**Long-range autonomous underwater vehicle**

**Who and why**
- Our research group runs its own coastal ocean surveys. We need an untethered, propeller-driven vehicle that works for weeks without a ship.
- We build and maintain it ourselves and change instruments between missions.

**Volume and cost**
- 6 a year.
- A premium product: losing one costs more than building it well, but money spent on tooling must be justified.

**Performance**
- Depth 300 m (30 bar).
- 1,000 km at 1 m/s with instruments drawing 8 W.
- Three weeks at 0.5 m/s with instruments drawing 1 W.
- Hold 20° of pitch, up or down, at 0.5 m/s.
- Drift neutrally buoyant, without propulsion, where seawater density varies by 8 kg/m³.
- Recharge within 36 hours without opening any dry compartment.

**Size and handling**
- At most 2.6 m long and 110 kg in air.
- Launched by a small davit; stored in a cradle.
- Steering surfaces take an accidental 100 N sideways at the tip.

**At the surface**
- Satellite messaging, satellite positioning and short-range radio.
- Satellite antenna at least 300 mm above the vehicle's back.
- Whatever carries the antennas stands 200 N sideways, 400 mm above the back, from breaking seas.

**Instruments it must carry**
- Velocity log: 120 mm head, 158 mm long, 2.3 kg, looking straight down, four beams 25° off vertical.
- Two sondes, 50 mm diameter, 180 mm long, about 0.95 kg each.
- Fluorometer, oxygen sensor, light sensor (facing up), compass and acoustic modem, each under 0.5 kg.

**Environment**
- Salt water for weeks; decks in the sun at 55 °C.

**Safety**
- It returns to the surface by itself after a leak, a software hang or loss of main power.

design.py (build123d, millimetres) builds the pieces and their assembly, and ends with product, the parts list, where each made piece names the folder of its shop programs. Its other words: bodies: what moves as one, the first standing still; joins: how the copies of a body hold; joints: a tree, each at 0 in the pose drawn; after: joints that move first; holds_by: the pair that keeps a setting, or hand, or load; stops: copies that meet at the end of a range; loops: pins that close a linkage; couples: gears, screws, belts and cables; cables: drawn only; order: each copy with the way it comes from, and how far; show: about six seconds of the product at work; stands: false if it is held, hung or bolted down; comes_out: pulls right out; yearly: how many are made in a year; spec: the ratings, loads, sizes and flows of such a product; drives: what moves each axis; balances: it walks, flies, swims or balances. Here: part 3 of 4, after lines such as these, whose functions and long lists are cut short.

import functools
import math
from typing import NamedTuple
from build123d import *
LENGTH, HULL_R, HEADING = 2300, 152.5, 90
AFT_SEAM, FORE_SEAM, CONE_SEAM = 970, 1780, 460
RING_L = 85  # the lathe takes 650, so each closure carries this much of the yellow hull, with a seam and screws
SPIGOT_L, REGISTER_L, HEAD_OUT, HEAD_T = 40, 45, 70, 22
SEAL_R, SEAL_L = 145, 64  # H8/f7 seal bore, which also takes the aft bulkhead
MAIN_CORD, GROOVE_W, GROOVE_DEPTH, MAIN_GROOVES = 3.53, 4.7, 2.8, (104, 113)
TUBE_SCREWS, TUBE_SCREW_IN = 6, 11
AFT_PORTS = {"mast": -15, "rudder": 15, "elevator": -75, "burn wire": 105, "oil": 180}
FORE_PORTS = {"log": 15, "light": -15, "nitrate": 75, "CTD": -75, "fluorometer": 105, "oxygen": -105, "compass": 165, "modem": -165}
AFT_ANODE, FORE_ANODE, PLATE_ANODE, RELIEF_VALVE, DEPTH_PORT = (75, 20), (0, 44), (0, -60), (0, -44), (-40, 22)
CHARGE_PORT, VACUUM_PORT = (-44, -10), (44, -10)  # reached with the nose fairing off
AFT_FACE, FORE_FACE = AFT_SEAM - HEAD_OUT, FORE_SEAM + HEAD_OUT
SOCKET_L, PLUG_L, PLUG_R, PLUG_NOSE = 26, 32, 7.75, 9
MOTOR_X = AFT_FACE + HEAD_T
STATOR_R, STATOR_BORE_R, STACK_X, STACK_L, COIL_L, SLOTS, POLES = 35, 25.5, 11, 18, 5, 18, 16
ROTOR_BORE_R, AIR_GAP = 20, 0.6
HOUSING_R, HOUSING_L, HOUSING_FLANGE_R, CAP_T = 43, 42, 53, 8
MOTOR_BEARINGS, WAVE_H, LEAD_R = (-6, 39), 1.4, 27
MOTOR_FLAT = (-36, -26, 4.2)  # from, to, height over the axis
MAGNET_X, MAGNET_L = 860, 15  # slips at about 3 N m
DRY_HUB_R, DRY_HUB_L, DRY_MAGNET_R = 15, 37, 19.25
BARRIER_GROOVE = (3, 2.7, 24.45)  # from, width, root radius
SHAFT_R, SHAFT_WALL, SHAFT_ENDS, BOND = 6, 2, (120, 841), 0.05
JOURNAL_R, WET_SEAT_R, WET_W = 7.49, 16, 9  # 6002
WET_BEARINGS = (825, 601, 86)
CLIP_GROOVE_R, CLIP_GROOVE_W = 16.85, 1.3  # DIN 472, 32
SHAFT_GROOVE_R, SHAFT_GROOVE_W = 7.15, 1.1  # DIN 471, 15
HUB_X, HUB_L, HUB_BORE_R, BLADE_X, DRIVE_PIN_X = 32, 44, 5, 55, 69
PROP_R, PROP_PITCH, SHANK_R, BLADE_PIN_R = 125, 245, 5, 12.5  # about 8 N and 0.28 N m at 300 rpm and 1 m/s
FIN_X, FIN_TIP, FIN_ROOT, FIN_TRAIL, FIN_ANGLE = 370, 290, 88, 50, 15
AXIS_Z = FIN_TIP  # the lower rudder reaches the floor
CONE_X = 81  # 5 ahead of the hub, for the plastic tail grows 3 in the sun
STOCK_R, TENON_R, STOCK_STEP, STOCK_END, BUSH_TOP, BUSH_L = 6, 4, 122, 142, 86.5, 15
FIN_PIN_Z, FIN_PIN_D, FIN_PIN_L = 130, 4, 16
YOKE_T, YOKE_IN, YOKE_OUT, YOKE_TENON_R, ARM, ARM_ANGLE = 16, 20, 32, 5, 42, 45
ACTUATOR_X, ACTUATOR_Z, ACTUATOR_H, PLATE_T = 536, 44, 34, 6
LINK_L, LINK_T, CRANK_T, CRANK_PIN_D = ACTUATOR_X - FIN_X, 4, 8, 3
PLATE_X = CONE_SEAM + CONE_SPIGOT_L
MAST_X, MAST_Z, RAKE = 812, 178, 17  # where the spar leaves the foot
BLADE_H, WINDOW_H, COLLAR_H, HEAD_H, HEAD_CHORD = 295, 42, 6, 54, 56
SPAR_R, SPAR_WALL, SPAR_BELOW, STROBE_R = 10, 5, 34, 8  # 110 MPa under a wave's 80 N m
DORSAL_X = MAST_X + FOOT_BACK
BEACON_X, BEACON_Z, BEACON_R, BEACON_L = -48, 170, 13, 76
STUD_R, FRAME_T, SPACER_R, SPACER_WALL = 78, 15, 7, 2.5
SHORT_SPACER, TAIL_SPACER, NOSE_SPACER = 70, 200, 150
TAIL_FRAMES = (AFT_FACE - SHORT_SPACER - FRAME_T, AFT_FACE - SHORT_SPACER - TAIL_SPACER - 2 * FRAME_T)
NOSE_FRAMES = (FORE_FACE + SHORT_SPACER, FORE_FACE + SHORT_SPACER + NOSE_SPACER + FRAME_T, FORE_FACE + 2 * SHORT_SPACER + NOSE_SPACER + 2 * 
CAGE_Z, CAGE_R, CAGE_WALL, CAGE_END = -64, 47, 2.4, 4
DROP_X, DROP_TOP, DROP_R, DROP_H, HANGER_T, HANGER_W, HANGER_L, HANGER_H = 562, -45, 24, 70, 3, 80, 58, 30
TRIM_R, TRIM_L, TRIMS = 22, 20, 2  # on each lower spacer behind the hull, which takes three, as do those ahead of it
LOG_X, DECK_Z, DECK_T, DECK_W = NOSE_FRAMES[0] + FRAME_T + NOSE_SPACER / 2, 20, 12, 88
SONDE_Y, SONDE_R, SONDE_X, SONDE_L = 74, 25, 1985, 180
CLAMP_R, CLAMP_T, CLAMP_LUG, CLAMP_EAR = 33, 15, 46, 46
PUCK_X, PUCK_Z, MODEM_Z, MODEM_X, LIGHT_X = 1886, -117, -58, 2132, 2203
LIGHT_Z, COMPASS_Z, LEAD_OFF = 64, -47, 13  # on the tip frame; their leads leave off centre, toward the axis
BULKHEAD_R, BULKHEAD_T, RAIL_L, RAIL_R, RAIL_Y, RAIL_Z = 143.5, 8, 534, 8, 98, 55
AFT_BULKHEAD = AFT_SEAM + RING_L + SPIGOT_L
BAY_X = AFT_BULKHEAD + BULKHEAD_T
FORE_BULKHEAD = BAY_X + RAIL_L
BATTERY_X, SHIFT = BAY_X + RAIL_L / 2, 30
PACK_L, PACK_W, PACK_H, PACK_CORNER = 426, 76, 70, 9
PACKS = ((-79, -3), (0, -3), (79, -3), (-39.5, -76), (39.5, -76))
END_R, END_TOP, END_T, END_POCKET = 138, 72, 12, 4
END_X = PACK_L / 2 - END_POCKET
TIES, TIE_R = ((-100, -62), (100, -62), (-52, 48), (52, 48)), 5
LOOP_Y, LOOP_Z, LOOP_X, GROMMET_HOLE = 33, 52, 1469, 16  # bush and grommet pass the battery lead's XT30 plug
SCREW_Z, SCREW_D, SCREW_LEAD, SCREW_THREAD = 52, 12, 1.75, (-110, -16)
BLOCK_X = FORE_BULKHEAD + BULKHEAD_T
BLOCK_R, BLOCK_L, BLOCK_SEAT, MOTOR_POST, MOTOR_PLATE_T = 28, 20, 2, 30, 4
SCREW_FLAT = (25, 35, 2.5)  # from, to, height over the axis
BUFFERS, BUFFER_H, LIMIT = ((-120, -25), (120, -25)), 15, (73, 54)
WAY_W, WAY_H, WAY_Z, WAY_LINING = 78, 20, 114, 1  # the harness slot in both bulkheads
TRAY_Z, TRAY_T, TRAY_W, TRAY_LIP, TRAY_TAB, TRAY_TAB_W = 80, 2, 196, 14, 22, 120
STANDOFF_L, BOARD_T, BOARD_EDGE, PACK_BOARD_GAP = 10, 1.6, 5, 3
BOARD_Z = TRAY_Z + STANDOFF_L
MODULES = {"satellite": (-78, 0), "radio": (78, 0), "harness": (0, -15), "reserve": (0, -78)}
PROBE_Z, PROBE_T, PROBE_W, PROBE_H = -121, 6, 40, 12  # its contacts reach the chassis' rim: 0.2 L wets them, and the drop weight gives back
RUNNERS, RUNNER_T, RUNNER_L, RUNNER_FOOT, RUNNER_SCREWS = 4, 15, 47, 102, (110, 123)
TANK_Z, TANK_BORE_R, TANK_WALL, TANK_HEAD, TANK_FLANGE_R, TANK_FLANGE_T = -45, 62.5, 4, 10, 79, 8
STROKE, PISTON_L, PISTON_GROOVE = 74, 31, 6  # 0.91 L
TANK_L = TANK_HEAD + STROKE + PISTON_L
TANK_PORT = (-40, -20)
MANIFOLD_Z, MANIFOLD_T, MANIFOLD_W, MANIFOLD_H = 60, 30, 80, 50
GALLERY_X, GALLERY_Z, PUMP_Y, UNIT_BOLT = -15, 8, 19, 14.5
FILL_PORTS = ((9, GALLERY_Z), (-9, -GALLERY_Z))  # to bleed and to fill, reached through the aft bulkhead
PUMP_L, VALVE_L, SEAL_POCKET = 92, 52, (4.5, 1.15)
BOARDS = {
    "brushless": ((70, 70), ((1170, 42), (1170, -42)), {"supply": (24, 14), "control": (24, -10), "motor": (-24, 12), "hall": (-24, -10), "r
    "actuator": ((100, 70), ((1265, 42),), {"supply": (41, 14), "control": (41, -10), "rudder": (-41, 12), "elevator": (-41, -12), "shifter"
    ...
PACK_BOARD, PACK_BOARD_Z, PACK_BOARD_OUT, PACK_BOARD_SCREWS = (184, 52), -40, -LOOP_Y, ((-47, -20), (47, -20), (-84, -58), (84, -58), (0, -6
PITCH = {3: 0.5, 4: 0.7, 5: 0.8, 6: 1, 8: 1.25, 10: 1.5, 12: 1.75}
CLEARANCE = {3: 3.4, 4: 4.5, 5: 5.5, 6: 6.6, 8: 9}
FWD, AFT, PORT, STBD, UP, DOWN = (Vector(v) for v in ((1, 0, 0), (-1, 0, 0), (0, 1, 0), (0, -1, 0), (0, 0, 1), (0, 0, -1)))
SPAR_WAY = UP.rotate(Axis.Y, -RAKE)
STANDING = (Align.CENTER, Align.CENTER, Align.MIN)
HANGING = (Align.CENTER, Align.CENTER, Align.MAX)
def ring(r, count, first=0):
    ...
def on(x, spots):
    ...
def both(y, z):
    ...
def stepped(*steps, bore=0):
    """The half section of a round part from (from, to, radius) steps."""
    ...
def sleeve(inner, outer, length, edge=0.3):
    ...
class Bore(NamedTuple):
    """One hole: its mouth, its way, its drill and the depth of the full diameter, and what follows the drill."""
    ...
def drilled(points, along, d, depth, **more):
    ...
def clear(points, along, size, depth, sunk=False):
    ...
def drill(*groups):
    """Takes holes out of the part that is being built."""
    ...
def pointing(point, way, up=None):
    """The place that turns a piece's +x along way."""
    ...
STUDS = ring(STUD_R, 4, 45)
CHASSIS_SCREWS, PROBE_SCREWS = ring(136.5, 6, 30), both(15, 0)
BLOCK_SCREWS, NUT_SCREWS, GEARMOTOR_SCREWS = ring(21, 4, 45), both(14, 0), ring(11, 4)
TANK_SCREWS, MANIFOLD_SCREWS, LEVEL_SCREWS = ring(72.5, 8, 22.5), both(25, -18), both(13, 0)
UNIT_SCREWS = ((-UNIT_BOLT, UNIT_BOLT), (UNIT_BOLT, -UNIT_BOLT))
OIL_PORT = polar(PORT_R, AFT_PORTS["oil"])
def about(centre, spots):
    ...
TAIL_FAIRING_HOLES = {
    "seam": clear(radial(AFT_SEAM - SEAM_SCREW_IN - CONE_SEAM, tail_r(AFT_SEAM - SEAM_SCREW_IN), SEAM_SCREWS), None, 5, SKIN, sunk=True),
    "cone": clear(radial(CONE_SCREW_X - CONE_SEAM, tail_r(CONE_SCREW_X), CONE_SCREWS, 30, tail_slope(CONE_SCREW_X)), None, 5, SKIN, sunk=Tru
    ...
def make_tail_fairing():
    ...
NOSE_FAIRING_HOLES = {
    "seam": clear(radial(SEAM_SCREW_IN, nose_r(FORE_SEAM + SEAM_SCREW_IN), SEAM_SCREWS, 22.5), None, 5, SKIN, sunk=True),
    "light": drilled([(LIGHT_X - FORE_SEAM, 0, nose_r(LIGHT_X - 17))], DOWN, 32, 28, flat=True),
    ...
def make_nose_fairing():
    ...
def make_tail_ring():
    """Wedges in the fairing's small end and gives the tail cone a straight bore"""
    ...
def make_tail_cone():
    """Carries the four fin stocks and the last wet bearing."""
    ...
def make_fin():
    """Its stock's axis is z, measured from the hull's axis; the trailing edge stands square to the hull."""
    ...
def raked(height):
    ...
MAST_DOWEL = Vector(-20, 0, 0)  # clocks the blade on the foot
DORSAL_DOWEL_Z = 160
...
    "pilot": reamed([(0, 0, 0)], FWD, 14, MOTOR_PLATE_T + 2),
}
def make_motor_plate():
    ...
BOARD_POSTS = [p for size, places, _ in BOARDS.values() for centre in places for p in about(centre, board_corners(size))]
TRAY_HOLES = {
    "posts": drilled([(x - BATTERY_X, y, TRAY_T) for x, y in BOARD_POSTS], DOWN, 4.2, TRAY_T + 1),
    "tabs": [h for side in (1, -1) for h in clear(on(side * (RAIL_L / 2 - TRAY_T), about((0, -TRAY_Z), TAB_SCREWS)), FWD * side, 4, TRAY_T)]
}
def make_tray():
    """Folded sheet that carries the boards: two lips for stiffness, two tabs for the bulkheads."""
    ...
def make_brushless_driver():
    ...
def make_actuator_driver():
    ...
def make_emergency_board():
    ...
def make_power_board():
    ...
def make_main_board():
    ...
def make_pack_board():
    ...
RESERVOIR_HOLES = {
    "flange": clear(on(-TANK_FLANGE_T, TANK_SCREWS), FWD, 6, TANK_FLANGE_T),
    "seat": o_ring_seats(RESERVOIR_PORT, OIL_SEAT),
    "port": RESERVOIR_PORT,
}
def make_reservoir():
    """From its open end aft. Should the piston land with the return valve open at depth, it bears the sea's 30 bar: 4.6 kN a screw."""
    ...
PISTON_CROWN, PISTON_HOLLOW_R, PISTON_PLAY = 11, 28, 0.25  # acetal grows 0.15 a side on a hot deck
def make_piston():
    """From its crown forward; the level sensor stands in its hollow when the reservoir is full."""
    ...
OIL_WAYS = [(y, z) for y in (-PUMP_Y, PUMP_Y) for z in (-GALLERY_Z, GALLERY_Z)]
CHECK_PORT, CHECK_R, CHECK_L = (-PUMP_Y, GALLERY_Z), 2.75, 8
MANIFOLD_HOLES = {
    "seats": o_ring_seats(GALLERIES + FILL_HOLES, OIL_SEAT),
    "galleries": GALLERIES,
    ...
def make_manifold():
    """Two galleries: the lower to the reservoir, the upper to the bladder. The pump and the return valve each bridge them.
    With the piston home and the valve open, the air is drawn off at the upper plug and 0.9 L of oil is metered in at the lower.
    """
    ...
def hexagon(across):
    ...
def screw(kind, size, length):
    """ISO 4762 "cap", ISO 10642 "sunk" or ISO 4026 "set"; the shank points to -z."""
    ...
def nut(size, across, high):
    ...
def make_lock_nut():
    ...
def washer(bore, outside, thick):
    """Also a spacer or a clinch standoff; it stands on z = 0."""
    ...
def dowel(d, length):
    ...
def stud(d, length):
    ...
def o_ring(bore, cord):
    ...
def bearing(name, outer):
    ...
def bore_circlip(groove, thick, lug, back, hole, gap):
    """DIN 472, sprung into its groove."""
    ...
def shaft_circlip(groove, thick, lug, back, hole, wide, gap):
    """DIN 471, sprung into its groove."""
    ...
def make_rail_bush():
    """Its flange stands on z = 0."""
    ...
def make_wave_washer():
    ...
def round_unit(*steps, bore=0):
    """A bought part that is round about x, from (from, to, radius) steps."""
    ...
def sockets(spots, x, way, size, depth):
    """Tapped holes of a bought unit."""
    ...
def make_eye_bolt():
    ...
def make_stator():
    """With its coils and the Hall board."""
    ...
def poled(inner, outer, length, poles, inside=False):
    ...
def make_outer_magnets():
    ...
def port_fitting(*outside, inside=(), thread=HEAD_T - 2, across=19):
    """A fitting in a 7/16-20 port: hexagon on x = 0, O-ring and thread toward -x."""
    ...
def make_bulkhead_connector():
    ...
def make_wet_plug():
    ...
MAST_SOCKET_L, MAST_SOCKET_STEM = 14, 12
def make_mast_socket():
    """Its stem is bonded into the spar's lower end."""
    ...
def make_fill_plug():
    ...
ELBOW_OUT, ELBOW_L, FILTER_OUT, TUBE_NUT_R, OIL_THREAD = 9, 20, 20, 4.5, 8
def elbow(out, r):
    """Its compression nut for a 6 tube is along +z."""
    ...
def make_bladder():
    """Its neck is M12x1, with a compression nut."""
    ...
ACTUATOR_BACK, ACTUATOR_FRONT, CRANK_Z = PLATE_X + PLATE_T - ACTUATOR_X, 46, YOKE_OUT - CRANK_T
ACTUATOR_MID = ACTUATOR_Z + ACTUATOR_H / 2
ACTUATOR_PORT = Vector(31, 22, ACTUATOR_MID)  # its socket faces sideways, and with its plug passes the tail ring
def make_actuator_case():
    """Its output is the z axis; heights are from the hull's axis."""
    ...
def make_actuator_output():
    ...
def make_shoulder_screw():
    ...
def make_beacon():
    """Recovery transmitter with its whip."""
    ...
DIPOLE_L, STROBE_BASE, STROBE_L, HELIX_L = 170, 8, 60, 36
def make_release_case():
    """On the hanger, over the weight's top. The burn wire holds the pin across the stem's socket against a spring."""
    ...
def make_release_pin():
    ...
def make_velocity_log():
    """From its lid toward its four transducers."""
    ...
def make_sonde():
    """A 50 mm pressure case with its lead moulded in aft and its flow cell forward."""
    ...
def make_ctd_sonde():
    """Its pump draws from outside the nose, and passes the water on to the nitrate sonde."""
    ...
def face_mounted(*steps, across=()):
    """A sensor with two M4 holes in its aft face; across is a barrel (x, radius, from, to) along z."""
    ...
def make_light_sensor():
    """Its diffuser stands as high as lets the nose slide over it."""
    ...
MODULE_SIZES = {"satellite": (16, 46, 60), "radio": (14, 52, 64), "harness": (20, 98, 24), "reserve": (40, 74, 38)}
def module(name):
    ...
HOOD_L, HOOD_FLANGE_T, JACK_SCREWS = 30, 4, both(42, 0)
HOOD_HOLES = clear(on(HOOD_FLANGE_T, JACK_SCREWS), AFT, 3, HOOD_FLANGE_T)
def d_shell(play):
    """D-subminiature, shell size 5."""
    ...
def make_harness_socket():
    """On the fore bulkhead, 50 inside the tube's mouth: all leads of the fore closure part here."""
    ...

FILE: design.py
def make_harness_plug():
    with BuildPart() as hood:
        for size, length in (((94, 20, 3), HOOD_FLANGE_T), ((68, 18, 3), HOOD_L)):
            with BuildSketch(Plane.YZ):
                RectangleRounded(*size)
            extrude(amount=length)
        extrude(Plane.YZ * d_shell(0), 6, dir=AFT)
        drill(HOOD_HOLES)
    return hood.part


PROBE_HOLES = clear(on(PROBE_T, PROBE_SCREWS), AFT, 3, PROBE_T)


def make_leak_probe():
    """On a bulkhead's front face; its two contacts hang into the bilge."""
    with BuildPart() as probe:
        with BuildSketch(Plane.YZ):
            RectangleRounded(PROBE_W, PROBE_H, 2)
        extrude(amount=PROBE_T)
        with Locations(*on(PROBE_T / 2, both(4, 0))):
            Cylinder(1, END_R + PROBE_Z, align=HANGING)
        drill(PROBE_HOLES)
    return probe.part


def make_battery_pack():
    with BuildPart() as pack:
        with BuildSketch(Plane.YZ):
            RectangleRounded(PACK_W, PACK_H, PACK_CORNER)
        extrude(amount=PACK_L / 2, both=True)
    return pack.part


RUBBER_GROMMET_HOLE = GROMMET_HOLE  # hole in the panel
RUBBER_GROMMET_T = 2  # panel thickness
RUBBER_GROMMET_BORE = 12  # bore, for the cable
RUBBER_GROMMET_OD = 21  # flange diameter
RUBBER_GROMMET_F = 2  # flange thickness, each side
RUBBER_GROMMET_H = 6  # height over all
RUBBER_GROMMET_SKIN = 0  # skin that closes the bore at the outer face, 0 if open


def make_rubber_grommet_grommet():
    with BuildPart() as grommet:
        with Locations((0, 0, RUBBER_GROMMET_F / 2), (0, 0, -RUBBER_GROMMET_T - RUBBER_GROMMET_F / 2)):
            Cylinder(RUBBER_GROMMET_OD / 2, RUBBER_GROMMET_F)
        fillet(grommet.edges(), 0.4 * RUBBER_GROMMET_F)
        with Locations((0, 0, -RUBBER_GROMMET_T / 2)):
            Cylinder(RUBBER_GROMMET_HOLE / 2, RUBBER_GROMMET_T)  # the groove that the panel sits in
        with Locations((0, 0, RUBBER_GROMMET_F - RUBBER_GROMMET_SKIN)):
            Cylinder(RUBBER_GROMMET_BORE / 2, RUBBER_GROMMET_H - RUBBER_GROMMET_SKIN, align=(Align.CENTER, Align.CENTER, Align.MAX), mode=Mode.SUBTRACT)
        rims = grommet.edges().filter_by(GeomType.CIRCLE).filter_by(lambda e: abs(e.radius - RUBBER_GROMMET_BORE / 2) < 0.01).sort_by(Axis.Z)
        fillet(rims[:1] if RUBBER_GROMMET_SKIN else rims, 0.2 * RUBBER_GROMMET_F)
    return grommet.part


def make_harness_grommet():
    with BuildPart() as grommet:
        for start, length, grown in ((-WAY_LINING, WAY_LINING, 2 * WAY_LINING), (0, BULKHEAD_T, 0), (BULKHEAD_T, WAY_LINING, 2 * WAY_LINING)):
            with BuildSketch(Plane.YZ.offset(start)):
                SlotOverall(WAY_W + grown, WAY_H + grown)
                SlotOverall(WAY_W - 2 * WAY_LINING, WAY_H - 2 * WAY_LINING, mode=Mode.SUBTRACT)
            extrude(amount=length)
    return grommet.part


GEARMOTOR_L, GEARMOTOR_SHAFT, COUPLING_L = 88, 16, 25
GEARMOTOR_SOCKETS = sockets(GEARMOTOR_SCREWS, 0, FWD, 3, 6)
COUPLING_SOCKETS = [Bore(Vector(x, 0, 8), DOWN, 4, 6, flat=True, pitch=PITCH[4]) for x in (6, COUPLING_L - 5)]


def make_gearmotor_case():
    with BuildPart() as case:
        revolve(stepped((-2, 0, 6.98), (0, 38, 14), (38, 74, 13.8), (74, GEARMOTOR_L, 12)), Axis.X)
        drill(GEARMOTOR_SOCKETS, drilled([(-2, 0, 0)], FWD, 6.1, 14, flat=True))
    return case.part


def make_gearmotor_shaft():
    with BuildPart() as shaft:
        revolve(stepped((-GEARMOTOR_SHAFT, 11.9, 2.99)), Axis.X)
        with Locations((-GEARMOTOR_SHAFT, 0, SCREW_FLAT[2])):
            Box(24, 8, 2, align=STANDING, mode=Mode.SUBTRACT)
    return shaft.part


def make_coupling():
    with BuildPart() as coupling:
        revolve(sleeve(3, 8, COUPLING_L), Axis.X)
        drill(COUPLING_SOCKETS)
    return coupling.part


UNIT_FLANGE_T = 6


def manifold_unit(*steps):
    """Pump or valve: a square flange with two oil ways on the manifold, and a round body."""
    with BuildPart() as unit:
        with BuildSketch(Plane.YZ):
            RectangleRounded(36, 36, 3)
        extrude(amount=UNIT_FLANGE_T)
        revolve(stepped(*steps), Axis.X)
        drill(clear(on(UNIT_FLANGE_T, [(-y, z) for y, z in UNIT_SCREWS]), AFT, 3, UNIT_FLANGE_T), drilled(on(0, [(0, GALLERY_Z), (0, -GALLERY_Z)]), FWD, 4, 5))
    return unit.part


def make_pump_case():
    with BuildPart() as case:
        add(manifold_unit((UNIT_FLANGE_T, 38, 15), (38, PUMP_L - 6, 16)))
        drill(drilled([(PUMP_L - 6, 0, 0)], AFT, 6.1, 60, flat=True))
    return case.part


def make_pump_rotor():
    with BuildPart() as rotor:
        revolve(stepped((PUMP_L - 65.9, PUMP_L - 5.8, 3), (PUMP_L - 5.8, PUMP_L, 9)), Axis.X)
    return rotor.part


LEVEL_L = 17
LEVEL_SOCKETS = sockets(LEVEL_SCREWS, 0, FWD, 3, 9.5)


def make_level_sensor():
    with BuildPart() as sensor:
        revolve(stepped((0, LEVEL_L - 3, 20), (LEVEL_L - 3, LEVEL_L, 4)), Axis.X)
        drill(LEVEL_SOCKETS)
    return sensor.part


def barrel_sensor(out):
    """M8x1 through a bulkhead, with its lock nut on the far face at x = 0."""
    with BuildPart() as sensor:
        revolve(stepped((-BULKHEAD_T - out, 0, 4), (0, 14, 3.5)), Axis.X)
        with BuildSketch(Plane.YZ):
            hexagon(13)
        extrude(amount=4)
    return sensor.part


# ================================================================ places
def at(x, y=0, z=0):
    return Rot(0, 0, HEADING) * Pos(x, y, z + AXIS_Z)


def toward(point, way, up=None):
    return at(0) * pointing(point, way, up)


def standing(point, way):
    """The place that turns a standard part's +z along way."""
    return Plane(point, z_dir=way).location


def heads(place, holes, lift=0):
    """A screw's place at the mouth of each hole."""
    return [place * standing(h.at - h.along * lift, -h.along) for h in holes]


def seats(x, spots, way):
    return [at(0) * standing(p, way) for p in on(x, spots)]


HALF_TURN = Rot(0, 0, 180)
AT_AFT_CLOSURE, AT_FORE_CLOSURE, AT_TUBE = at(AFT_SEAM), at(FORE_SEAM) * HALF_TURN, at(AFT_SEAM + RING_L)
AT_MAST = at(MAST_X, 0, MAST_Z)
AT_SPAR = AT_MAST * pointing((0, 0, 0), SPAR_WAY)
SPAR_TOP = SPAR_L - SPAR_BELOW
AT_HANGER, AT_RELEASE = at(TAIL_FRAMES[1], 0, DROP_TOP), at(DROP_X, 0, DROP_TOP)
AT_TANK, AT_MANIFOLD = at(AFT_BULKHEAD, 0, TANK_Z), at(AFT_BULKHEAD, 0, MANIFOLD_Z)
PISTON_X = AFT_BULKHEAD - PISTON_L - STROKE / 2
UNIT_X = AFT_BULKHEAD - MANIFOLD_T
AT_PUMP, AT_VALVE = (toward((UNIT_X, y, MANIFOLD_Z), AFT) for y in (-PUMP_Y, PUMP_Y))
AT_END_PLATES = [at(BATTERY_X + END_X), at(BATTERY_X - END_X) * HALF_TURN]
NUT_X = BATTERY_X + END_X + END_T
AT_BLOCK = at(BLOCK_X, 0, SCREW_Z)
MOTOR_PLATE_X = BLOCK_X + BLOCK_L + MOTOR_POST
GEARMOTOR_X = MOTOR_PLATE_X + MOTOR_PLATE_T
AT_COUPLING = at(BLOCK_X + LOCK_THREAD[1] + 2, 0, SCREW_Z)
AT_PACK_BOARD = at(0) * Plane((NUT_X + PACK_BOARD_GAP, 0, PACK_BOARD_Z), x_dir=PORT, z_dir=FWD).location
AT_TRAY, AT_DECK = at(BATTERY_X, 0, TRAY_Z), at(LOG_X, 0, DECK_Z)
CLAMP_X = NOSE_FRAMES[1] + FRAME_T + CLAMP_T / 2
AT_CLAMPS = [at(CLAMP_X, SONDE_Y), at(CLAMP_X, -SONDE_Y) * HALF_TURN]
TRIM_X = [TAIL_FRAMES[0] + FRAME_T + (k + 0.5) * (TRIM_L + 1) for k in range(TRIMS)]
AT_TRIM = [at(x, y, z) * Rot(0, 0, 180 * (y > 0)) * Pos(-TRIM_L / 2, 0, 0) for x in TRIM_X for y, z in STUDS if z < 0]
AT_BLADES = [at(BLADE_X) * Rot(a, 0, 0) for a in (0, 180)]
GALLERY_MOUTHS = [Vector(AFT_BULKHEAD + GALLERY_X, side * MANIFOLD_W / 2, MANIFOLD_Z + side * GALLERY_Z) for side in (1, -1)]
TANK_MOUTH = Vector(AFT_BULKHEAD - TANK_L, TANK_PORT[0], TANK_Z + TANK_PORT[1])
AFT_SOCKETS, FORE_SOCKETS = TAIL_LEADS, lane_ports(*FORE_PORTS)
AT_SOCKETS = [toward(p, AFT) for p in on(AFT_FACE, AFT_SOCKETS)] + [toward(p, FWD) for p in on(FORE_FACE, [*FORE_SOCKETS, CHARGE_PORT])]
AT_MAST_CONNECTOR = toward((AFT_FACE, *aft_ports("mast")[0]), AFT)
AT_MAST_SOCKET = AT_SPAR * Pos(-SPAR_BELOW, 0, 0) * HALF_TURN
HOOD_X = BLOCK_X + MODULE_SIZES["harness"][0]
AT_HOOD, AT_PROBES = at(HOOD_X, *MODULES["harness"]), [at(x, 0, PROBE_Z) for x in (BAY_X, BLOCK_X)]
ANODE_T, WIRE_END_H = 10, 2

# Each fin pair is drawn as the rudders stand; the elevators are rolled a quarter turn, and their yoke bows aft.
PAIRS = {"rudder": (0, ARM_ANGLE), "elevator": (90, ARM_ANGLE + 180)}
AT_PAIRS = [at(FIN_X) * Rot(roll, 0, 0) for roll, _ in PAIRS.values()]
ARMS = [Rot(0, 0, arm) for _, arm in PAIRS.values()]
AT_FINS = [pair * Rot(a, 0, 0) for pair in AT_PAIRS for a in (0, 180)]
AT_STOCKS = [fin * pointing((0, 0, YOKE_IN), UP, PORT) for fin in AT_FINS]
AT_YOKES = [pair * arm for pair, arm in zip(AT_PAIRS, ARMS)]
AT_ACTUATORS = [pair * Pos(LINK_L, 0, 0) for pair in AT_PAIRS]
AT_ACTUATOR_PLUGS = [case * pointing(ACTUATOR_PORT, PORT) for case in AT_ACTUATORS]
AT_OUTPUTS = [case * arm for case, arm in zip(AT_ACTUATORS, ARMS)]
AT_LINKS = [pair * Pos((arm * Pos(ARM, 0, YOKE_OUT + 0.25)).position) for pair, arm in zip(AT_PAIRS, ARMS)]

TAIL_STUD_L, NOSE_STUD_L, STUD_IN, STUD_WASHER, RAIL_WASHER = 325, 360, 12, 1.6, 3
NOSE_END = NOSE_FRAMES[2] + FRAME_T

# Screws, nuts, pins, rings and bearings by what they do: the piece, and its places.
SMALL = {
    "motor flange": ("Cap screw M4x16", heads(at(MOTOR_X), MOTOR_HOUSING_HOLES["flange"])),
    "motor cap": ("Cap screw M4x16", heads(at(MOTOR_X + HOUSING_L), MOTOR_CAP_HOLES["screws"])),
    "barrier": ("Cap screw M4x16", heads(at(AFT_FACE), BARRIER_HOLES)),
    "cage": ("Cap screw M4x16", heads(at(AFT_FACE), COUPLING_CAGE_HOLES["flange"])),
    "dry hub": ("Set screw M5x12", [at(MAGNET_X + DRY_HUB_L - 6, 0, MOTOR_FLAT[2] + 12)]),
    "carrier": ("Cap screw M3x12", heads(at(TAIL_FRAMES[1]), CARRIER_HOLES)),
    "spinner": ("Cap screw M4x20", seats(SPINNER_SEAT, [(0, 0)], AFT)),
    "blades": ("Grooved pin 3x28", seats(HUB_X + HUB_L - 28, ring(BLADE_PIN_R, 2), FWD)),
    "drive pin": ("Grooved pin 3x35", seats(DRIVE_PIN_X, [(-17.5, 0)], PORT)),
    "tube aft": ("Countersunk screw M5x16", heads(AT_TUBE, TUBE_HOLES[:TUBE_SCREWS])),
    "tube fore": ("Countersunk screw M5x16", heads(AT_TUBE, TUBE_HOLES[TUBE_SCREWS:])),
    "tail fairing": ("Countersunk screw M5x16", heads(at(CONE_SEAM), TAIL_FAIRING_HOLES["seam"])),
    "nose fairing": ("Countersunk screw M5x16", heads(at(FORE_SEAM), NOSE_FAIRING_HOLES["seam"])),
    "tail cone": ("Countersunk screw M5x30", heads(at(CONE_SEAM), TAIL_FAIRING_HOLES["cone"])),
    "actuator plate": ("Cap screw M5x20", heads(at(PLATE_X), ACTUATOR_PLATE_HOLES["cone"])),
    "actuators": ("Countersunk screw M4x12", heads(at(PLATE_X), ACTUATOR_PLATE_HOLES["actuators"])),
    "cranks": ("Grooved pin 3x20", [p * standing((0, -CRANK_HUB_R, CRANK_Z + CRANK_T / 2), PORT) for p in AT_OUTPUTS]),
    "yoke pivots": ("Shoulder screw", [p * Pos(ARM, 0, YOKE_OUT) for p in AT_YOKES]),
    "crank pivots": ("Shoulder screw", [p * Pos(ARM, 0, YOKE_OUT) for p in AT_OUTPUTS]),
    "yoke screws": ("Cap screw M4x16", [pair * standing(p + FWD * YOKE_SEAT, FWD) for pair in AT_PAIRS for p in YOKE_SCREWS]),
    "fin pins": ("Grooved pin 4x16", [p * standing((0, -FIN_PIN_L / 2, FIN_PIN_Z), PORT) for p in AT_FINS]),
    "foot washers": ("Washer M5", heads(AT_MAST, FOOT_HOLES["screws"])),
    "mast foot": ("Cap screw M5x40", heads(AT_MAST, FOOT_HOLES["screws"], FOOT_WASHER)),
    "mast dowel": ("Pin 4x16", [AT_MAST * standing(MAST_DOWEL - SPAR_WAY * 9.5, SPAR_WAY)]),
    "dorsal dowel": ("Pin 4x16", seats(DORSAL_X + 9.5, [(0, DORSAL_DOWEL_Z)], AFT)),
    "dorsal": ("Cap screw M4x20", heads(at(DORSAL_X), DORSAL_HOLES["screw"])),
    "beacon": ("Cap screw M3x16", heads(at(DORSAL_X), DORSAL_HOLES["beacon"])),
    "hanger": ("Cap screw M4x12", heads(AT_HANGER, HANGER_HOLES["frame"])),
    "release": ("Cap screw M4x12", heads(AT_HANGER, HANGER_HOLES["release"])),

    "bladder": ("Thin nut M12x1", seats(TAIL_FRAMES[0] + FRAME_T, [OIL_PORT], FWD)),
    "trim": ("Set screw M6x12", [p * standing((TRIM_L / 2, 0, -SPACER_R - 12), DOWN) for p in AT_TRIM]),
    "aft anode": ("Cap screw M6x20", seats(AFT_FACE - ANODE_T, [AFT_ANODE], AFT)),
    "fore anode": ("Cap screw M6x20", seats(FORE_FACE + ANODE_T, [FORE_ANODE], FWD)),
    "plate anode": ("Cap screw M6x16", seats(PLATE_X + PLATE_T + ANODE_T, [PLATE_ANODE], FWD)),
    "tail studs": ("Tail stud", seats(AFT_FACE + STUD_IN - TAIL_STUD_L, STUDS, AFT)),
    "nose studs": ("Nose stud", seats(FORE_FACE - STUD_IN + NOSE_STUD_L, STUDS, FWD)),
    "tail washers": ("Washer M8", seats(TAIL_FRAMES[1], STUDS, AFT)),
    "nose washers": ("Washer M8", seats(NOSE_END, STUDS, FWD)),
    "tail nuts": ("Lock nut M8", seats(TAIL_FRAMES[1] - STUD_WASHER, STUDS, AFT)),
    "nose nuts": ("Lock nut M8", seats(NOSE_END + STUD_WASHER, STUDS, FWD)),
    "deck aft": ("Cap screw M5x25", heads(at(NOSE_FRAMES[0]), PORT_FRAME_HOLES["deck"])),
    "deck fore": ("Cap screw M5x25", heads(at(NOSE_FRAMES[1]), SONDE_FRAME_HOLES["deck"])),
    "log": ("Countersunk screw M5x20", heads(AT_DECK, DECK_HOLES["log"])),
    "fluorometer": ("Cap screw M4x25", heads(at(NOSE_FRAMES[0]), PORT_FRAME_HOLES["puck"])),
    "modem": ("Cap screw M4x25", heads(at(NOSE_FRAMES[1]), SONDE_FRAME_HOLES["modem"])),
    "tip sensors": ("Cap screw M4x25", heads(at(NOSE_FRAMES[2]), TIP_FRAME_HOLES["sensors"])),
    "clamp ears": ("Cap screw M4x25", heads(at(NOSE_FRAMES[1]), SONDE_FRAME_HOLES["clamps"], CLAMP_T)),
    "clamps": ("Cap screw M4x25", [p for clamp in AT_CLAMPS for p in heads(clamp, SONDE_CLAMP_HOLES["clear"])]),
    "chassis": ("Cap screw M5x20", heads(at(AFT_BULKHEAD), AFT_BULKHEAD_HOLES["closure"])),
    "reservoir": ("Cap screw M6x16", heads(AT_TANK, RESERVOIR_HOLES["flange"])),
    "manifold": ("Cap screw M5x16", heads(at(AFT_BULKHEAD), AFT_BULKHEAD_HOLES["manifold"])),
    "level": ("Cap screw M3x16", heads(at(AFT_BULKHEAD), AFT_BULKHEAD_HOLES["level"])),
    "pump and valve": ("Cap screw M3x12", heads(AT_MANIFOLD, MANIFOLD_HOLES["units"], UNIT_FLANGE_T)),
    "aft rail washers": ("Heavy washer M6", seats(AFT_BULKHEAD, RAILS, AFT)),
    "fore rail washers": ("Heavy washer M6", seats(BLOCK_X, RAILS, FWD)),
    "aft rails": ("Cap screw M6x16", seats(AFT_BULKHEAD - RAIL_WASHER, RAILS, AFT)),
    "fore rails": ("Cap screw M6x16", seats(BLOCK_X + RAIL_WASHER, RAILS, FWD)),
    "fore ties": ("Cap screw M6x25", heads(AT_END_PLATES[0], END_PLATE_HOLES["ties"])),
    "aft ties": ("Cap screw M6x25", heads(AT_END_PLATES[1], END_PLATE_HOLES["ties"])),
    "lead nut": ("Cap screw M4x12", heads(at(NUT_X, 0, SCREW_Z), LEAD_NUT_HOLES)),
    "pack board spacers": ("Board spacer", seats(NUT_X, PACK_BOARD_SCREWS, FWD)),
    "pack board": ("Cap screw M3x8", seats(NUT_X + PACK_BOARD_GAP + BOARD_T, PACK_BOARD_SCREWS, FWD)),
    "shim": ("Spacer ring", seats(BLOCK_X + LOCK_THREAD[0], [(0, SCREW_Z)], FWD)),
    "lock nut": ("Thin nut M8x1", seats(BLOCK_X + LOCK_THREAD[0] + LOCK_SPACER, [(0, SCREW_Z)], FWD)),
    "motor posts": ("Motor post", seats(BLOCK_X + BLOCK_L, about((0, SCREW_Z), BLOCK_SCREWS), FWD)),
    "motor plate": ("Cap screw M4x60", heads(at(MOTOR_PLATE_X, 0, SCREW_Z), MOTOR_PLATE_HOLES["posts"])),
    "gearmotor": ("Cap screw M3x8", heads(at(MOTOR_PLATE_X, 0, SCREW_Z), MOTOR_PLATE_HOLES["motor"])),
    "coupling": ("Set screw M4x5", heads(AT_COUPLING, COUPLING_SOCKETS, SCREW_FLAT[2] + 5 - 8)),
    "modules": ("Countersunk screw M3x16", heads(at(FORE_BULKHEAD), FORE_BULKHEAD_HOLES["modules"])),
    "runners": ("Countersunk screw M4x20", heads(at(FORE_BULKHEAD), FORE_BULKHEAD_HOLES["runners"])),
    "aft probe": ("Cap screw M3x12", heads(AT_PROBES[0], PROBE_HOLES)),
    "fore probe": ("Cap screw M3x12", heads(AT_PROBES[1], PROBE_HOLES)),
    "harness plug": ("Cap screw M3x12", heads(AT_HOOD, HOOD_HOLES)),
    "tray": ("Cap screw M4x8", heads(AT_TRAY, TRAY_HOLES["tabs"])),
    "standoffs": ("Clinch standoff", [at(x, y, TRAY_Z) for x, y in BOARD_POSTS]),
    "boards": ("Cap screw M3x8", [at(x, y, BOARD_Z + BOARD_T) for x, y in BOARD_POSTS]),
    "aft seals": ("Hull O-ring", [AT_AFT_CLOSURE * standing((x + GROOVE_W / 2, 0, 0), FWD) for x in MAIN_GROOVES]),
    "fore seals": ("Hull O-ring", [AT_FORE_CLOSURE * standing((x + GROOVE_W / 2, 0, 0), FWD) for x in MAIN_GROOVES]),
    "barrier seal": ("Barrier O-ring", seats(AFT_FACE + BARRIER_GROOVE[0] + BARRIER_GROOVE[1] / 2, [(0, 0)], FWD)),
    "piston seal": ("Piston O-ring", seats(PISTON_X + PISTON_GROOVE + GROOVE_W / 2, [(0, TANK_Z)], FWD)),
    "port seals": ("Port O-ring", seats(UNIT_X + SEAL_POCKET[1] - 0.75, about((0, MANIFOLD_Z), OIL_WAYS), AFT)),
    "wave washer": ("Wave washer", seats(MOTOR_X + MOTOR_BEARINGS[0] - WAVE_H, [(0, 0)], FWD)),
    "wet clips": ("Bore circlip 32", [p for x in WET_BEARINGS for p in seats(x, [(0, 0)], AFT)]),
    "thrust clip": ("Shaft circlip 15", seats(WET_BEARINGS[0], [(0, 0)], AFT)),
    "block clip": ("Bore circlip 22", seats(BLOCK_X + BLOCK_GROOVE[0], [(0, SCREW_Z)], FWD)),
}
AT_MOTOR_BEARINGS = [p for x in MOTOR_BEARINGS for p in seats(MOTOR_X + x, [(0, 0)], FWD)]
AT_WET_BEARINGS = [p for x in WET_BEARINGS for p in seats(x, [(0, 0)], FWD)]
AT_SCREW_BEARINGS = [p for x in (0, 7) for p in seats(BLOCK_X + BLOCK_SEAT + x, [(0, SCREW_Z)], FWD)]
SCREW_KINDS = {"Cap screw": ("cap", "ISO4762"), "Countersunk screw": ("sunk", "ISO10642"), "Set screw": ("set", "ISO4026")}


def small(name, shape):
    return [place * shape for piece, places in SMALL.values() if piece == name for place in places]


def screws(name):
    kind, size = name.rsplit(" M", 1)
    return small(name, screw(SCREW_KINDS[kind][0], *map(int, size.split("x"))))


def each(places, shape):
    return [place * shape for place in places]


def on_tray(name):
    return [at(x, y, BOARD_Z) for x, y in BOARDS[name][1]]


if __name__ == "__main__":
    assembly = Compound(children=[
        AT_TUBE * make_hull_tube(),  # Hull tube-1
        AT_AFT_CLOSURE * make_aft_closure(),  # Aft closure-1
        AT_FORE_CLOSURE * make_fore_closure(),  # Fore closure-1
        at(CONE_SEAM) * make_tail_fairing(),  # Tail fairing-1
        at(FORE_SEAM) * make_nose_fairing(),  # Nose fairing-1
        at(CONE_SEAM) * make_tail_ring(),  # Tail ring-1
        at(CONE_X) * make_tail_cone(),  # Tail cone-1
        AT_MAST * make_mast_foot(),  # Mast foot-1
        AT_MAST * make_mast_blade(),  # Mast blade-1
        AT_MAST * Pos(raked(BLADE_H)) * make_mast_window(),  # Mast window-1
        AT_MAST * Pos(raked(BLADE_H + WINDOW_H)) * make_mast_head(),  # Mast head-1
        AT_SPAR * Pos(-SPAR_BELOW, 0, 0) * make_mast_spar(),  # Mast spar-1
        AT_SPAR * Pos(SPAR_TOP, 0, 0) * round_unit((-DIPOLE_L, 0, SPAR_R - SPAR_WALL - 0.1)),  # Radio antenna-1
        AT_SPAR * Pos(SPAR_TOP, 0, 0) * round_unit((0, STROBE_BASE, SPAR_R), (STROBE_BASE, STROBE_L, STROBE_R)),  # Strobe-1
        AT_SPAR * Pos(SPAR_TOP + STROBE_L, 0, 0) * round_unit((0, HELIX_L, STROBE_R)),  # Satellite antenna-1
        AT_MAST_SOCKET * make_mast_socket(),  # Mast socket-1
        AT_MAST_CONNECTOR * make_bulkhead_connector(),  # Mast connector-1
        *each([AT_MAST_CONNECTOR * Pos(SOCKET_L, 0, 0), AT_MAST_SOCKET * Pos(MAST_SOCKET_L, 0, 0)], make_wet_plug()),  # Mast plug
        at(DORSAL_X) * make_dorsal_fairing(),  # Dorsal fairing-1
        at(DORSAL_X + BEACON_X, 0, BEACON_Z) * make_beacon(),  # Beacon-1
        at(MOTOR_X) * make_motor_housing(),  # Motor housing-1
        at(MOTOR_X + HOUSING_L) * make_motor_cap(),  # Motor cap-1
        at(MOTOR_X) * make_motor_shaft(),  # Motor shaft-1
        at(MOTOR_X + STACK_X) * make_stator(),  # Stator-1
        at(MOTOR_X + STACK_X - 2) * poled(ROTOR_BORE_R, STATOR_BORE_R - AIR_GAP, STACK_L + 4, POLES),  # Rotor-1
        *each(AT_MOTOR_BEARINGS, bearing("6001", True)),  # Motor bearing outer
        *each(AT_MOTOR_BEARINGS, bearing("6001", False)),  # Motor bearing inner
        at(MAGNET_X) * make_dry_hub(),  # Dry hub-1
        at(MAGNET_X) * poled(DRY_HUB_R, DRY_MAGNET_R, MAGNET_L, 8),  # Inner magnets-1
        at(AFT_FACE) * make_barrier(),  # Barrier-1
        at(MAGNET_X) * make_outer_magnets(),  # Outer magnets-1
        at(MAGNET_X) * make_keeper(),  # Keeper-1
        at(WET_ROTOR_X) * make_wet_rotor(),  # Wet rotor-1
        at(AFT_FACE) * make_coupling_cage(),  # Coupling cage-1
        at(SHAFT_ENDS[0]) * make_drive_shaft(),  # Drive shaft-1
        at(WET_BEARINGS[1] + (WET_W - MID_JOURNAL_L) / 2) * make_mid_journal(),  # Mid journal-1
        at(AFT_JOURNAL_X) * make_aft_journal(),  # Aft journal-1
        at(TAIL_FRAMES[1]) * make_bearing_carrier(),  # Bearing carrier-1
        *each(AT_WET_BEARINGS, bearing("6002", True)),  # Wet bearing outer
        *each(AT_WET_BEARINGS, bearing("6002", False)),  # Wet bearing inner
        at(HUB_X) * make_hub(),  # Hub-1
        *each(AT_BLADES, make_blade()),  # Blade
        at(0) * make_spinner(),  # Spinner-1
        *each(AT_FINS, make_fin()),  # Fin
        *each(AT_STOCKS, make_fin_stock()),  # Fin stock
        *each([p * Pos(0, 0, BUSH_TOP - BUSH_L) for p in AT_FINS], washer(2 * STOCK_R + 0.04, 2 * STOCK_R + 2.07, BUSH_L)),  # Stock bush
        *each(AT_YOKES, make_yoke()),  # Yoke
        *each(AT_LINKS, make_link()),  # Link
        *each([p * Pos(0, 0, CRANK_Z) for p in AT_OUTPUTS], make_crank()),  # Crank
        *each(AT_ACTUATORS, make_actuator_case()),  # Actuator case
        *each(AT_OUTPUTS, make_actuator_output()),  # Actuator output
        at(PLATE_X) * make_actuator_plate(),  # Actuator plate-1
        at(TAIL_FRAMES[0]) * make_mast_frame(),  # Mast frame-1
        at(TAIL_FRAMES[1]) * make_bearing_frame(),  # Bearing frame-1
        at(NOSE_FRAMES[0]) * make_port_frame(),  # Port frame-1
        at(NOSE_FRAMES[1]) * make_sonde_frame(),  # Sonde frame-1
        at(NOSE_FRAMES[2]) * make_tip_frame(),  # Tip frame-1
        *each([at(x, *s) for x in (AFT_FACE - SHORT_SPACER, FORE_FACE, NOSE_FRAMES[1] + FRAME_T) for s in STUDS], make_short_spacer()),  # Short spacer
        *each([at(TAIL_FRAMES[1] + FRAME_T, *s) for s in STUDS], make_tail_spacer()),  # Tail spacer
        *each([at(NOSE_FRAMES[0] + FRAME_T, *s) for s in STUDS], make_nose_spacer()),  # Nose spacer
        at(TAIL_SLABS[0].x) * make_aft_tail_foam(),  # Aft tail foam-1
        at(TAIL_SLABS[1].x) * make_mid_tail_foam(),  # Mid tail foam-1
        at(TAIL_SLABS[2].x) * make_fore_tail_foam(),  # Fore tail foam-1
        at(NOSE_SLABS[3].x) * make_plug_foam(),  # Plug foam-1
        at(NOSE_SLABS[0].x) * make_aft_nose_foam(),  # Aft nose foam-1
        at(NOSE_SLABS[1].x) * make_mid_nose_foam(),  # Mid nose foam-1
        at(NOSE_SLABS[2].x) * make_fore_nose_foam(),  # Fore nose foam-1
        *each(AT_TRIM, make_trim_weight()),  # Trim weight
        at(TAIL_FRAMES[0], 0, CAGE_Z) * make_bladder_cage(),  # Bladder cage-1
        at(TAIL_FRAMES[0] - CAGE_END, 0, CAGE_Z) * make_bladder(),  # Bladder-1
        AT_HANGER * make_hanger(),  # Hanger-1
        AT_RELEASE * make_release_case(),  # Release case-1
        AT_RELEASE * make_release_pin(),  # Release pin-1
        toward((DROP_X, 0, DROP_TOP), DOWN) * make_drop_weight(),  # Drop weight-1
        AT_DECK * make_deck(),  # Deck-1
        toward((LOG_X, 0, DECK_Z), DOWN) * make_velocity_log(),  # Velocity log-1
        *each(AT_CLAMPS, make_sonde_clamp()),  # Sonde clamp
        at(SONDE_X, SONDE_Y) * make_sonde(),  # Nitrate sonde-1
        at(SONDE_X, -SONDE_Y) * make_ctd_sonde(),  # CTD sonde-1
        toward((NOSE_FRAMES[0], 0, PUCK_Z), AFT) * face_mounted((0, 20, 16), across=(NOSE_FRAMES[0] - PUCK_X, 25, -20, 22)),  # Fluorometer-1
        at(NOSE_FRAMES[1] + FRAME_T, 0, MODEM_Z) * face_mounted((0, 20, 16), across=(MODEM_X - NOSE_FRAMES[1] - FRAME_T, 25, -40, 18)),  # Acoustic modem-1
        at(NOSE_END) * face_mounted((0, 70, 18), (70, 80, 12)),  # Oxygen sensor-1
        at(NOSE_END, 0, LIGHT_Z) * make_light_sensor(),  # Light sensor-1
        at(NOSE_END, 0, COMPASS_Z) * face_mounted((0, 45, 16)),  # Compass-1
        *each(AT_SOCKETS, make_bulkhead_connector()),  # Bulkhead connector
        *each([p * Pos(SOCKET_L, 0, 0) for p in AT_SOCKETS[:-1]] + AT_ACTUATOR_PLUGS, make_wet_plug()),  # Wet plug
        AT_SOCKETS[-1] * Pos(SOCKET_L, 0, 0) * make_wet_plug(),  # Dummy plug-1
        toward((AFT_FACE, *OIL_PORT), AFT) * port_fitting((6, 20, TUBE_NUT_R), inside=[(-HEAD_T - 16, 2 - HEAD_T, TUBE_NUT_R)]),  # Oil union-1
        toward((FORE_FACE, *VACUUM_PORT), FWD) * port_fitting((6, 14, 7)),  # Vacuum plug-1
        toward((FORE_FACE, *RELIEF_VALVE), FWD) * port_fitting((6, 24, 8)),  # Relief valve-1
        toward((FORE_FACE - HEAD_T, *DEPTH_PORT), AFT) * port_fitting((6, 46, 9)),  # Depth sensor-1
        *each(seats(AFT_FACE, [AFT_ANODE], AFT) + seats(FORE_FACE, [FORE_ANODE], FWD) + seats(PLATE_X + PLATE_T, [PLATE_ANODE], FWD), washer(CLEARANCE[6], 24, ANODE_T)),  # Anode
        at(FORE_FACE) * make_eye_bolt(),  # Lifting eye-1
        at(AFT_BULKHEAD) * make_aft_bulkhead(),  # Aft bulkhead-1
        at(FORE_BULKHEAD) * make_fore_bulkhead(),  # Fore bulkhead-1
        *each([at(BLOCK_X) * Rot(45 + 360 * k / RUNNERS, 0, 0) for k in range(RUNNERS)], make_runner()),  # Runner
        *each([at(x, 0, WAY_Z) for x in (AFT_BULKHEAD, FORE_BULKHEAD)], make_harness_grommet()),  # Harness grommet
        *each([at(BAY_X, *s) for s in RAILS], make_rail()),  # Rail
        *each(AT_END_PLATES, make_end_plate()),  # End plate
        *each([p * standing(s, FWD) for p in AT_END_PLATES for s in on(END_T, RAILS)], make_rail_bush()),  # Rail bush
        AT_END_PLATES[0] * standing((END_T, -LOOP_Y, LOOP_Z), FWD) * make_rail_bush(),  # Cable bush-1
        *each([at(BATTERY_X, *s) for s in TIES], make_tie_rod()),  # Tie rod
        *each([at(BATTERY_X, *s) for s in PACKS], make_battery_pack()),  # Battery pack
        AT_PACK_BOARD * make_pack_board(),  # Pack board-1
        at(NUT_X, 0, SCREW_Z) * make_lead_nut(),  # Lead nut-1
        AT_BLOCK * make_lead_screw(),  # Lead screw-1
        AT_BLOCK * make_bearing_block(),  # Bearing block-1
        *each(AT_SCREW_BEARINGS, bearing("608", True)),  # Screw bearing outer
        *each(AT_SCREW_BEARINGS, bearing("608", False)),  # Screw bearing inner
        AT_COUPLING * make_coupling(),  # Shaft coupling-1
        at(MOTOR_PLATE_X, 0, SCREW_Z) * make_motor_plate(),  # Motor plate-1
        at(GEARMOTOR_X, 0, SCREW_Z) * make_gearmotor_case(),  # Gearmotor case-1
        at(GEARMOTOR_X, 0, SCREW_Z) * make_gearmotor_shaft(),  # Gearmotor shaft-1
        *each([toward((x, *s), way) for x, way in ((BAY_X, FWD), (FORE_BULKHEAD, AFT)) for s in BUFFERS], round_unit((-8, 0, 2), (0, BUFFER_H, 7.5))),  # Buffer
        *each([toward((AFT_BULKHEAD, *LIMIT), AFT), toward((BLOCK_X, *LIMIT), FWD)], barrel_sensor(BUFFER_H - 1.5)),  # Limit switch
        *each(AT_PROBES, make_leak_probe()),  # Leak probe
        at(BLOCK_X, *MODULES["satellite"]) * module("satellite"),  # Satellite modem-1
        at(BLOCK_X, *MODULES["radio"]) * module("radio"),  # Radio modem-1
        at(BLOCK_X, *MODULES["harness"]) * make_harness_socket(),  # Harness socket-1
        AT_HOOD * make_harness_plug(),  # Harness plug-1
        at(BLOCK_X, *MODULES["reserve"]) * module("reserve"),  # Reserve battery-1
        AT_TRAY * make_tray(),  # Tray-1
        at(LOOP_X, LOOP_Y, TRAY_Z + TRAY_T) * make_rubber_grommet_grommet(),  # Grommet-1
        *each(on_tray("brushless"), make_brushless_driver()),  # Brushless driver
        *each(on_tray("actuator"), make_actuator_driver()),  # Actuator driver
        *each(on_tray("emergency"), make_emergency_board()),  # Emergency board
        *each(on_tray("power"), make_power_board()),  # Power board
        *each(on_tray("main"), make_main_board()),  # Main board
        AT_TANK * make_reservoir(),  # Reservoir-1
        at(PISTON_X, 0, TANK_Z) * make_piston(),  # Piston-1
        at(PISTON_X + PISTON_CROWN, 0, TANK_Z) * round_unit((-6, 0, 1.5), (0, WIRE_END_H, 3)),  # Wire end-1
        toward((AFT_BULKHEAD, 0, TANK_Z), AFT) * make_level_sensor(),  # Level sensor-1
        AT_MANIFOLD * make_manifold(),  # Manifold-1
        AT_PUMP * make_pump_case(),  # Pump case-1
        AT_PUMP * make_pump_rotor(),  # Pump rotor-1
        AT_VALVE * manifold_unit((UNIT_FLANGE_T, 16, 10), (16, VALVE_L, 14)),  # Return valve-1
        AT_MANIFOLD * Pos(2 - MANIFOLD_T, *CHECK_PORT) * round_unit((0, CHECK_L, CHECK_R - 0.02), bore=1.2),  # Check valve-1
        *each([toward(GALLERY_MOUTHS[0], PORT, AFT), toward(TANK_MOUTH, AFT, STBD)], elbow(ELBOW_OUT, 7)),  # Hose elbow
        toward(GALLERY_MOUTHS[1], STBD, AFT) * elbow(FILTER_OUT, 9),  # Oil filter-1
        *each([AT_MANIFOLD * Pos(0, *port) for port in FILL_PORTS], make_fill_plug()),  # Fill plug
        *screws("Cap screw M3x8"),  # Cap screw M3x8
        *screws("Cap screw M3x12"),  # Cap screw M3x12
        *screws("Cap screw M3x16"),  # Cap screw M3x16
        *screws("Cap screw M4x8"),  # Cap screw M4x8
        *screws("Cap screw M4x12"),  # Cap screw M4x12
        *screws("Cap screw M4x16"),  # Cap screw M4x16
        *screws("Cap screw M4x20"),  # Cap screw M4x20
        *screws("Cap screw M4x25"),  # Cap screw M4x25
        *screws("Cap screw M4x60"),  # Cap screw M4x60
        *screws("Cap screw M5x16"),  # Cap screw M5x16
        *screws("Cap screw M5x20"),  # Cap screw M5x20
        *screws("Cap screw M5x25"),  # Cap screw M5x25
        *screws("Cap screw M5x40"),  # Cap screw M5x40
        *screws("Cap screw M6x16"),  # Cap screw M6x16
        *screws("Cap screw M6x20"),  # Cap screw M6x20
        *screws("Cap screw M6x25"),  # Cap screw M6x25
        *screws("Countersunk screw M3x16"),  # Countersunk screw M3x16
        *screws("Countersunk screw M4x12"),  # Countersunk screw M4x12
        *screws("Countersunk screw M4x20"),  # Countersunk screw M4x20
        *screws("Countersunk screw M5x16"),  # Countersunk screw M5x16
        *screws("Countersunk screw M5x20"),  # Countersunk screw M5x20
        *screws("Countersunk screw M5x30"),  # Countersunk screw M5x30
        *screws("Set screw M4x5"),  # Set screw M4x5
        *screws("Set screw M5x12"),  # Set screw M5x12
        *screws("Set screw M6x12"),  # Set screw M6x12
        *small("Shoulder screw", make_shoulder_screw()),  # Shoulder screw

        *small("Grooved pin 3x20", dowel(CRANK_PIN_D, 2 * CRANK_HUB_R)),  # Grooved pin 3x20
        *small("Grooved pin 3x28", dowel(3, 28)),  # Grooved pin 3x28
        *small("Grooved pin 3x35", dowel(3, 35)),  # Grooved pin 3x35
        *small("Grooved pin 4x16", dowel(FIN_PIN_D, FIN_PIN_L)),  # Grooved pin 4x16
        *small("Pin 4x16", dowel(4, 16)),  # Pin 4x16
        *small("Tail stud", stud(8, TAIL_STUD_L)),  # Tail stud
        *small("Nose stud", stud(8, NOSE_STUD_L)),  # Nose stud
        *small("Lock nut M8", make_lock_nut()),  # Lock nut M8
        *small("Thin nut M8x1", nut(8, 13, 4)),  # Thin nut M8x1
        *small("Thin nut M12x1", nut(12, 18, 6)),  # Thin nut M12x1
        *small("Washer M5", washer(5.3, 10, FOOT_WASHER)),  # Washer M5
        *small("Washer M8", washer(8.4, 16, STUD_WASHER)),  # Washer M8
        *small("Heavy washer M6", washer(6.4, 17, RAIL_WASHER)),  # Heavy washer M6
        *small("Spacer ring", washer(8.05, 12, LOCK_SPACER)),  # Spacer ring
        *small("Board spacer", washer(3.2, 6, PACK_BOARD_GAP)),  # Board spacer
        *small("Motor post", washer(4.3, 8, MOTOR_POST)),  # Motor post
        *small("Clinch standoff", washer(3, 4.2, STANDOFF_L)),  # Clinch standoff
        *small("Wave washer", make_wave_washer()),  # Wave washer
        *small("Bore circlip 32", bore_circlip(2 * CLIP_GROOVE_R, 1.2, 5.4, 3.2, 2.5, 6.6)),  # Bore circlip 32
        *small("Bore circlip 22", bore_circlip(2 * BLOCK_GROOVE[2], 1, 4.2, 2.5, 2, 5.1)),  # Bore circlip 22
        *small("Shaft circlip 15", shaft_circlip(2 * SHAFT_GROOVE_R, 1, 3.6, 2.2, 1.7, 3.4, 3.3)),  # Shaft circlip 15
        *small("Hull O-ring", o_ring(2 * (SEAL_R - GROOVE_DEPTH), MAIN_CORD)),  # Hull O-ring
        *small("Piston O-ring", o_ring(2 * (TANK_BORE_R - GROOVE_DEPTH), MAIN_CORD)),  # Piston O-ring
        *small("Barrier O-ring", o_ring(2 * BARRIER_GROOVE[2], 2)),  # Barrier O-ring
        *small("Port O-ring", o_ring(6, 1.5)),  # Port O-ring
    ])


# ================================================================ cables and hoses
def spot(*point):
    return [round(v, 2) for v in at(*Vector(*point)).position]


def move_of(vector):
    return [round(v, 4) + 0.0 for v in vector.rotate(Axis.Z, HEADING)]


def way_of(vector):
    return move_of(vector.normalized())


def bends(d, corners, body):
    """The points of a run through corners, each rounded to three and a half diameters."""
    corners = [Vector(c) for c in corners]
    points = [(corners[0], corners[1] - corners[0])]
    for a, b, c in zip(corners, corners[1:], corners[2:]):
        into, out = (b - a).normalized(), (c - b).normalized()
        reach = max(3.5 * d * math.tan(math.radians(into.get_angle(out)) / 2), d)
        points += [(b - into * reach, into), (b + out * reach, out)]
    return [[body, spot(p), way_of(way)] for p, way in [*points, (corners[-1], corners[-1] - corners[-2])]]


def cable(d, *corners, finish="black rubber", body="hull"):
    return {"d": d, "finish": finish, "through": bends(d, corners, body)}


def socket(name, which, copy=0, high=WAY_Z):
    """From a socket on a board of the tray up to the harness."""
    (x, y), = about(BOARDS[name][1][copy], [BOARDS[name][2][which]])
    return [(x, y, BOARD_Z + BOARD_T), (x, y, high)]


def jumper(d, start, end, finish="grey plastic"):
    return cable(d, *socket(*start, high=WAY_Z - 5), *socket(*end, high=WAY_Z - 5)[::-1], finish=finish)


def aft_run(d, start, lane, *corners):
    return cable(d, *start, (BAY_X + 12, lane, WAY_Z), *corners, finish="grey plastic")


def fore_run(start, lane, *corners):
    return cable(3, *start, (FORE_BULKHEAD - 14, lane, WAY_Z), *corners, finish="grey plastic")


def into_aft_port(name):
    port = aft_ports(name)[0]
    return [(MOTOR_X + 28, *port), (MOTOR_X + 2, *port)]


def to_harness(d, start, lane, y, high=WAY_Z, finish="grey plastic"):
    """From a board through the fore bulkhead, round the bearing block and down into the harness socket."""
    x, top = HOOD_X - 4, MODULES["harness"][1] + MODULE_SIZES["harness"][2] / 2
    return cable(d, *start, (FORE_BULKHEAD - 14, lane, high), (x, lane, high), (x, y, 76), (x, y, top), finish=finish)


def closure_lead(d, k, port, inside=2, finish="grey plastic"):
    """From the harness plug to the fore closure, folded: it pays out 200, so that a hand reaches the plug with the closure off."""
    (y, z), end, lane, level = port, FORE_FACE - HEAD_T - inside, 4 * k, MODULES["harness"][1]
    down, up = HOOD_X + HOOD_L + 18, HOOD_X + HOOD_L + 48
    round_motor = [(up, lane, level + 25), (up + 24, math.copysign(34, y), 42)] if z > 60 else [(up, lane, level)]
    fold = [(HOOD_X + HOOD_L, lane, level), (down, lane, level), (down, lane, FOLD_Z), (up, lane, FOLD_Z), *round_motor]
    return cable(d, *fold, (end - 20, y, z), (end, y, z), finish=finish)


def actuator_lead(k, name):
    """Plugs at both ends; its loop lets the tail cone be plugged in 160 behind its place."""
    (y, z), x, turn = aft_ports("rudder")[0], ACTUATOR_X + ACTUATOR_PORT.X, PLATE_X + 25
    loop = [(TAIL_FRAMES[1] - 20, y, z), (turn, 30, 80), (turn, 88, 10), (x, 92, 10), (x, 78, ACTUATOR_MID), (x, ACTUATOR_PORT.Y + PLUG_L, ACTUATOR_MID)]
    return cable(4, from_plug(name), *(Vector(p).rotate(Axis.X, 90 * k) for p in loop))


def sonde_lead(name, side):
    """Moulded into the sonde, with a loop that lets it be drawn forward."""
    x, (_, y, z) = PORT_FRAME_END + 16, from_plug(name)
    return cable(4, *ahead(name, x), (x, side * 112, z), (x, side * 112, -16), (x, side * SONDE_Y, 0), (SONDE_X - 18, side * SONDE_Y, 0))


def to_module(name, lane, high=WAY_Z, aside=0):
    (y, z), end = MODULES[name], BLOCK_X + MODULE_SIZES[name][0] + 5
    return [(BLOCK_X + 28, lane, high), (end + 18, math.copysign(62, lane) + aside, 62), (end + 18, y + aside, z), (end, y + aside, z)]


def coax(name, lane):
    high = WAY_Z + 5.5
    return cable(3, *to_module(name, lane, high, 2)[::-1], (MOTOR_X + 48, lane, high), *into_aft_port("mast"), finish="brown plastic")


def from_plug(name):
    return (AFT_FACE - SOCKET_L - PLUG_L, *aft_ports(name)[0]) if name in AFT_PORTS else (FORE_FACE + SOCKET_L + PLUG_L, *lane_ports(name)[0])


def ahead(name, x):
    return [from_plug(name), (x, *from_plug(name)[1:])]


def hose(*corners):
    return cable(6, *corners, finish="blue plastic")


def on_spar(s):
    return Vector(MAST_X, 0, MAST_Z) + SPAR_WAY * s


STATOR_END, STATOR_TURN = MOTOR_X + STACK_X + STACK_L + COIL_L + 1.6, MOTOR_X + 80
PUMP_TOP, FOLD_Z, MAST_LOOP_Z = MANIFOLD_Z + 16, -108, aft_ports("mast")[0][1] + 36
FILTER_NUT = GALLERY_MOUTHS[1] + STBD * FILTER_OUT + AFT * ELBOW_L
OUTLET_NUT = GALLERY_MOUTHS[0] + PORT * ELBOW_OUT + AFT * ELBOW_L
TANK_NUT = TANK_MOUTH + AFT * ELBOW_OUT + STBD * ELBOW_L
PACK_PLUG_X, LOOP_TURN = NUT_X + PACK_BOARD_GAP + BOARD_T + 2.5, BATTERY_X + 20
PACK_EDGES = [(y, z + side * 19, PACK_BOARD_Z + side * PACK_BOARD[1] / 2) for y, z in PACKS for side in [1 if z > PACK_BOARD_Z else -1]]  # y, where the lead leaves, its socket
PORT_FRAME_END, MAST_PLUG_END = NOSE_FRAMES[0] + FRAME_T, -SPAR_BELOW - MAST_SOCKET_L - PLUG_L

CABLES = [
    *(cable(4, (BATTERY_X + PACK_L / 2, y, z), (PACK_PLUG_X, y, z), (PACK_PLUG_X, y, edge), finish="red plastic", body="battery") for y, z, edge in PACK_EDGES),
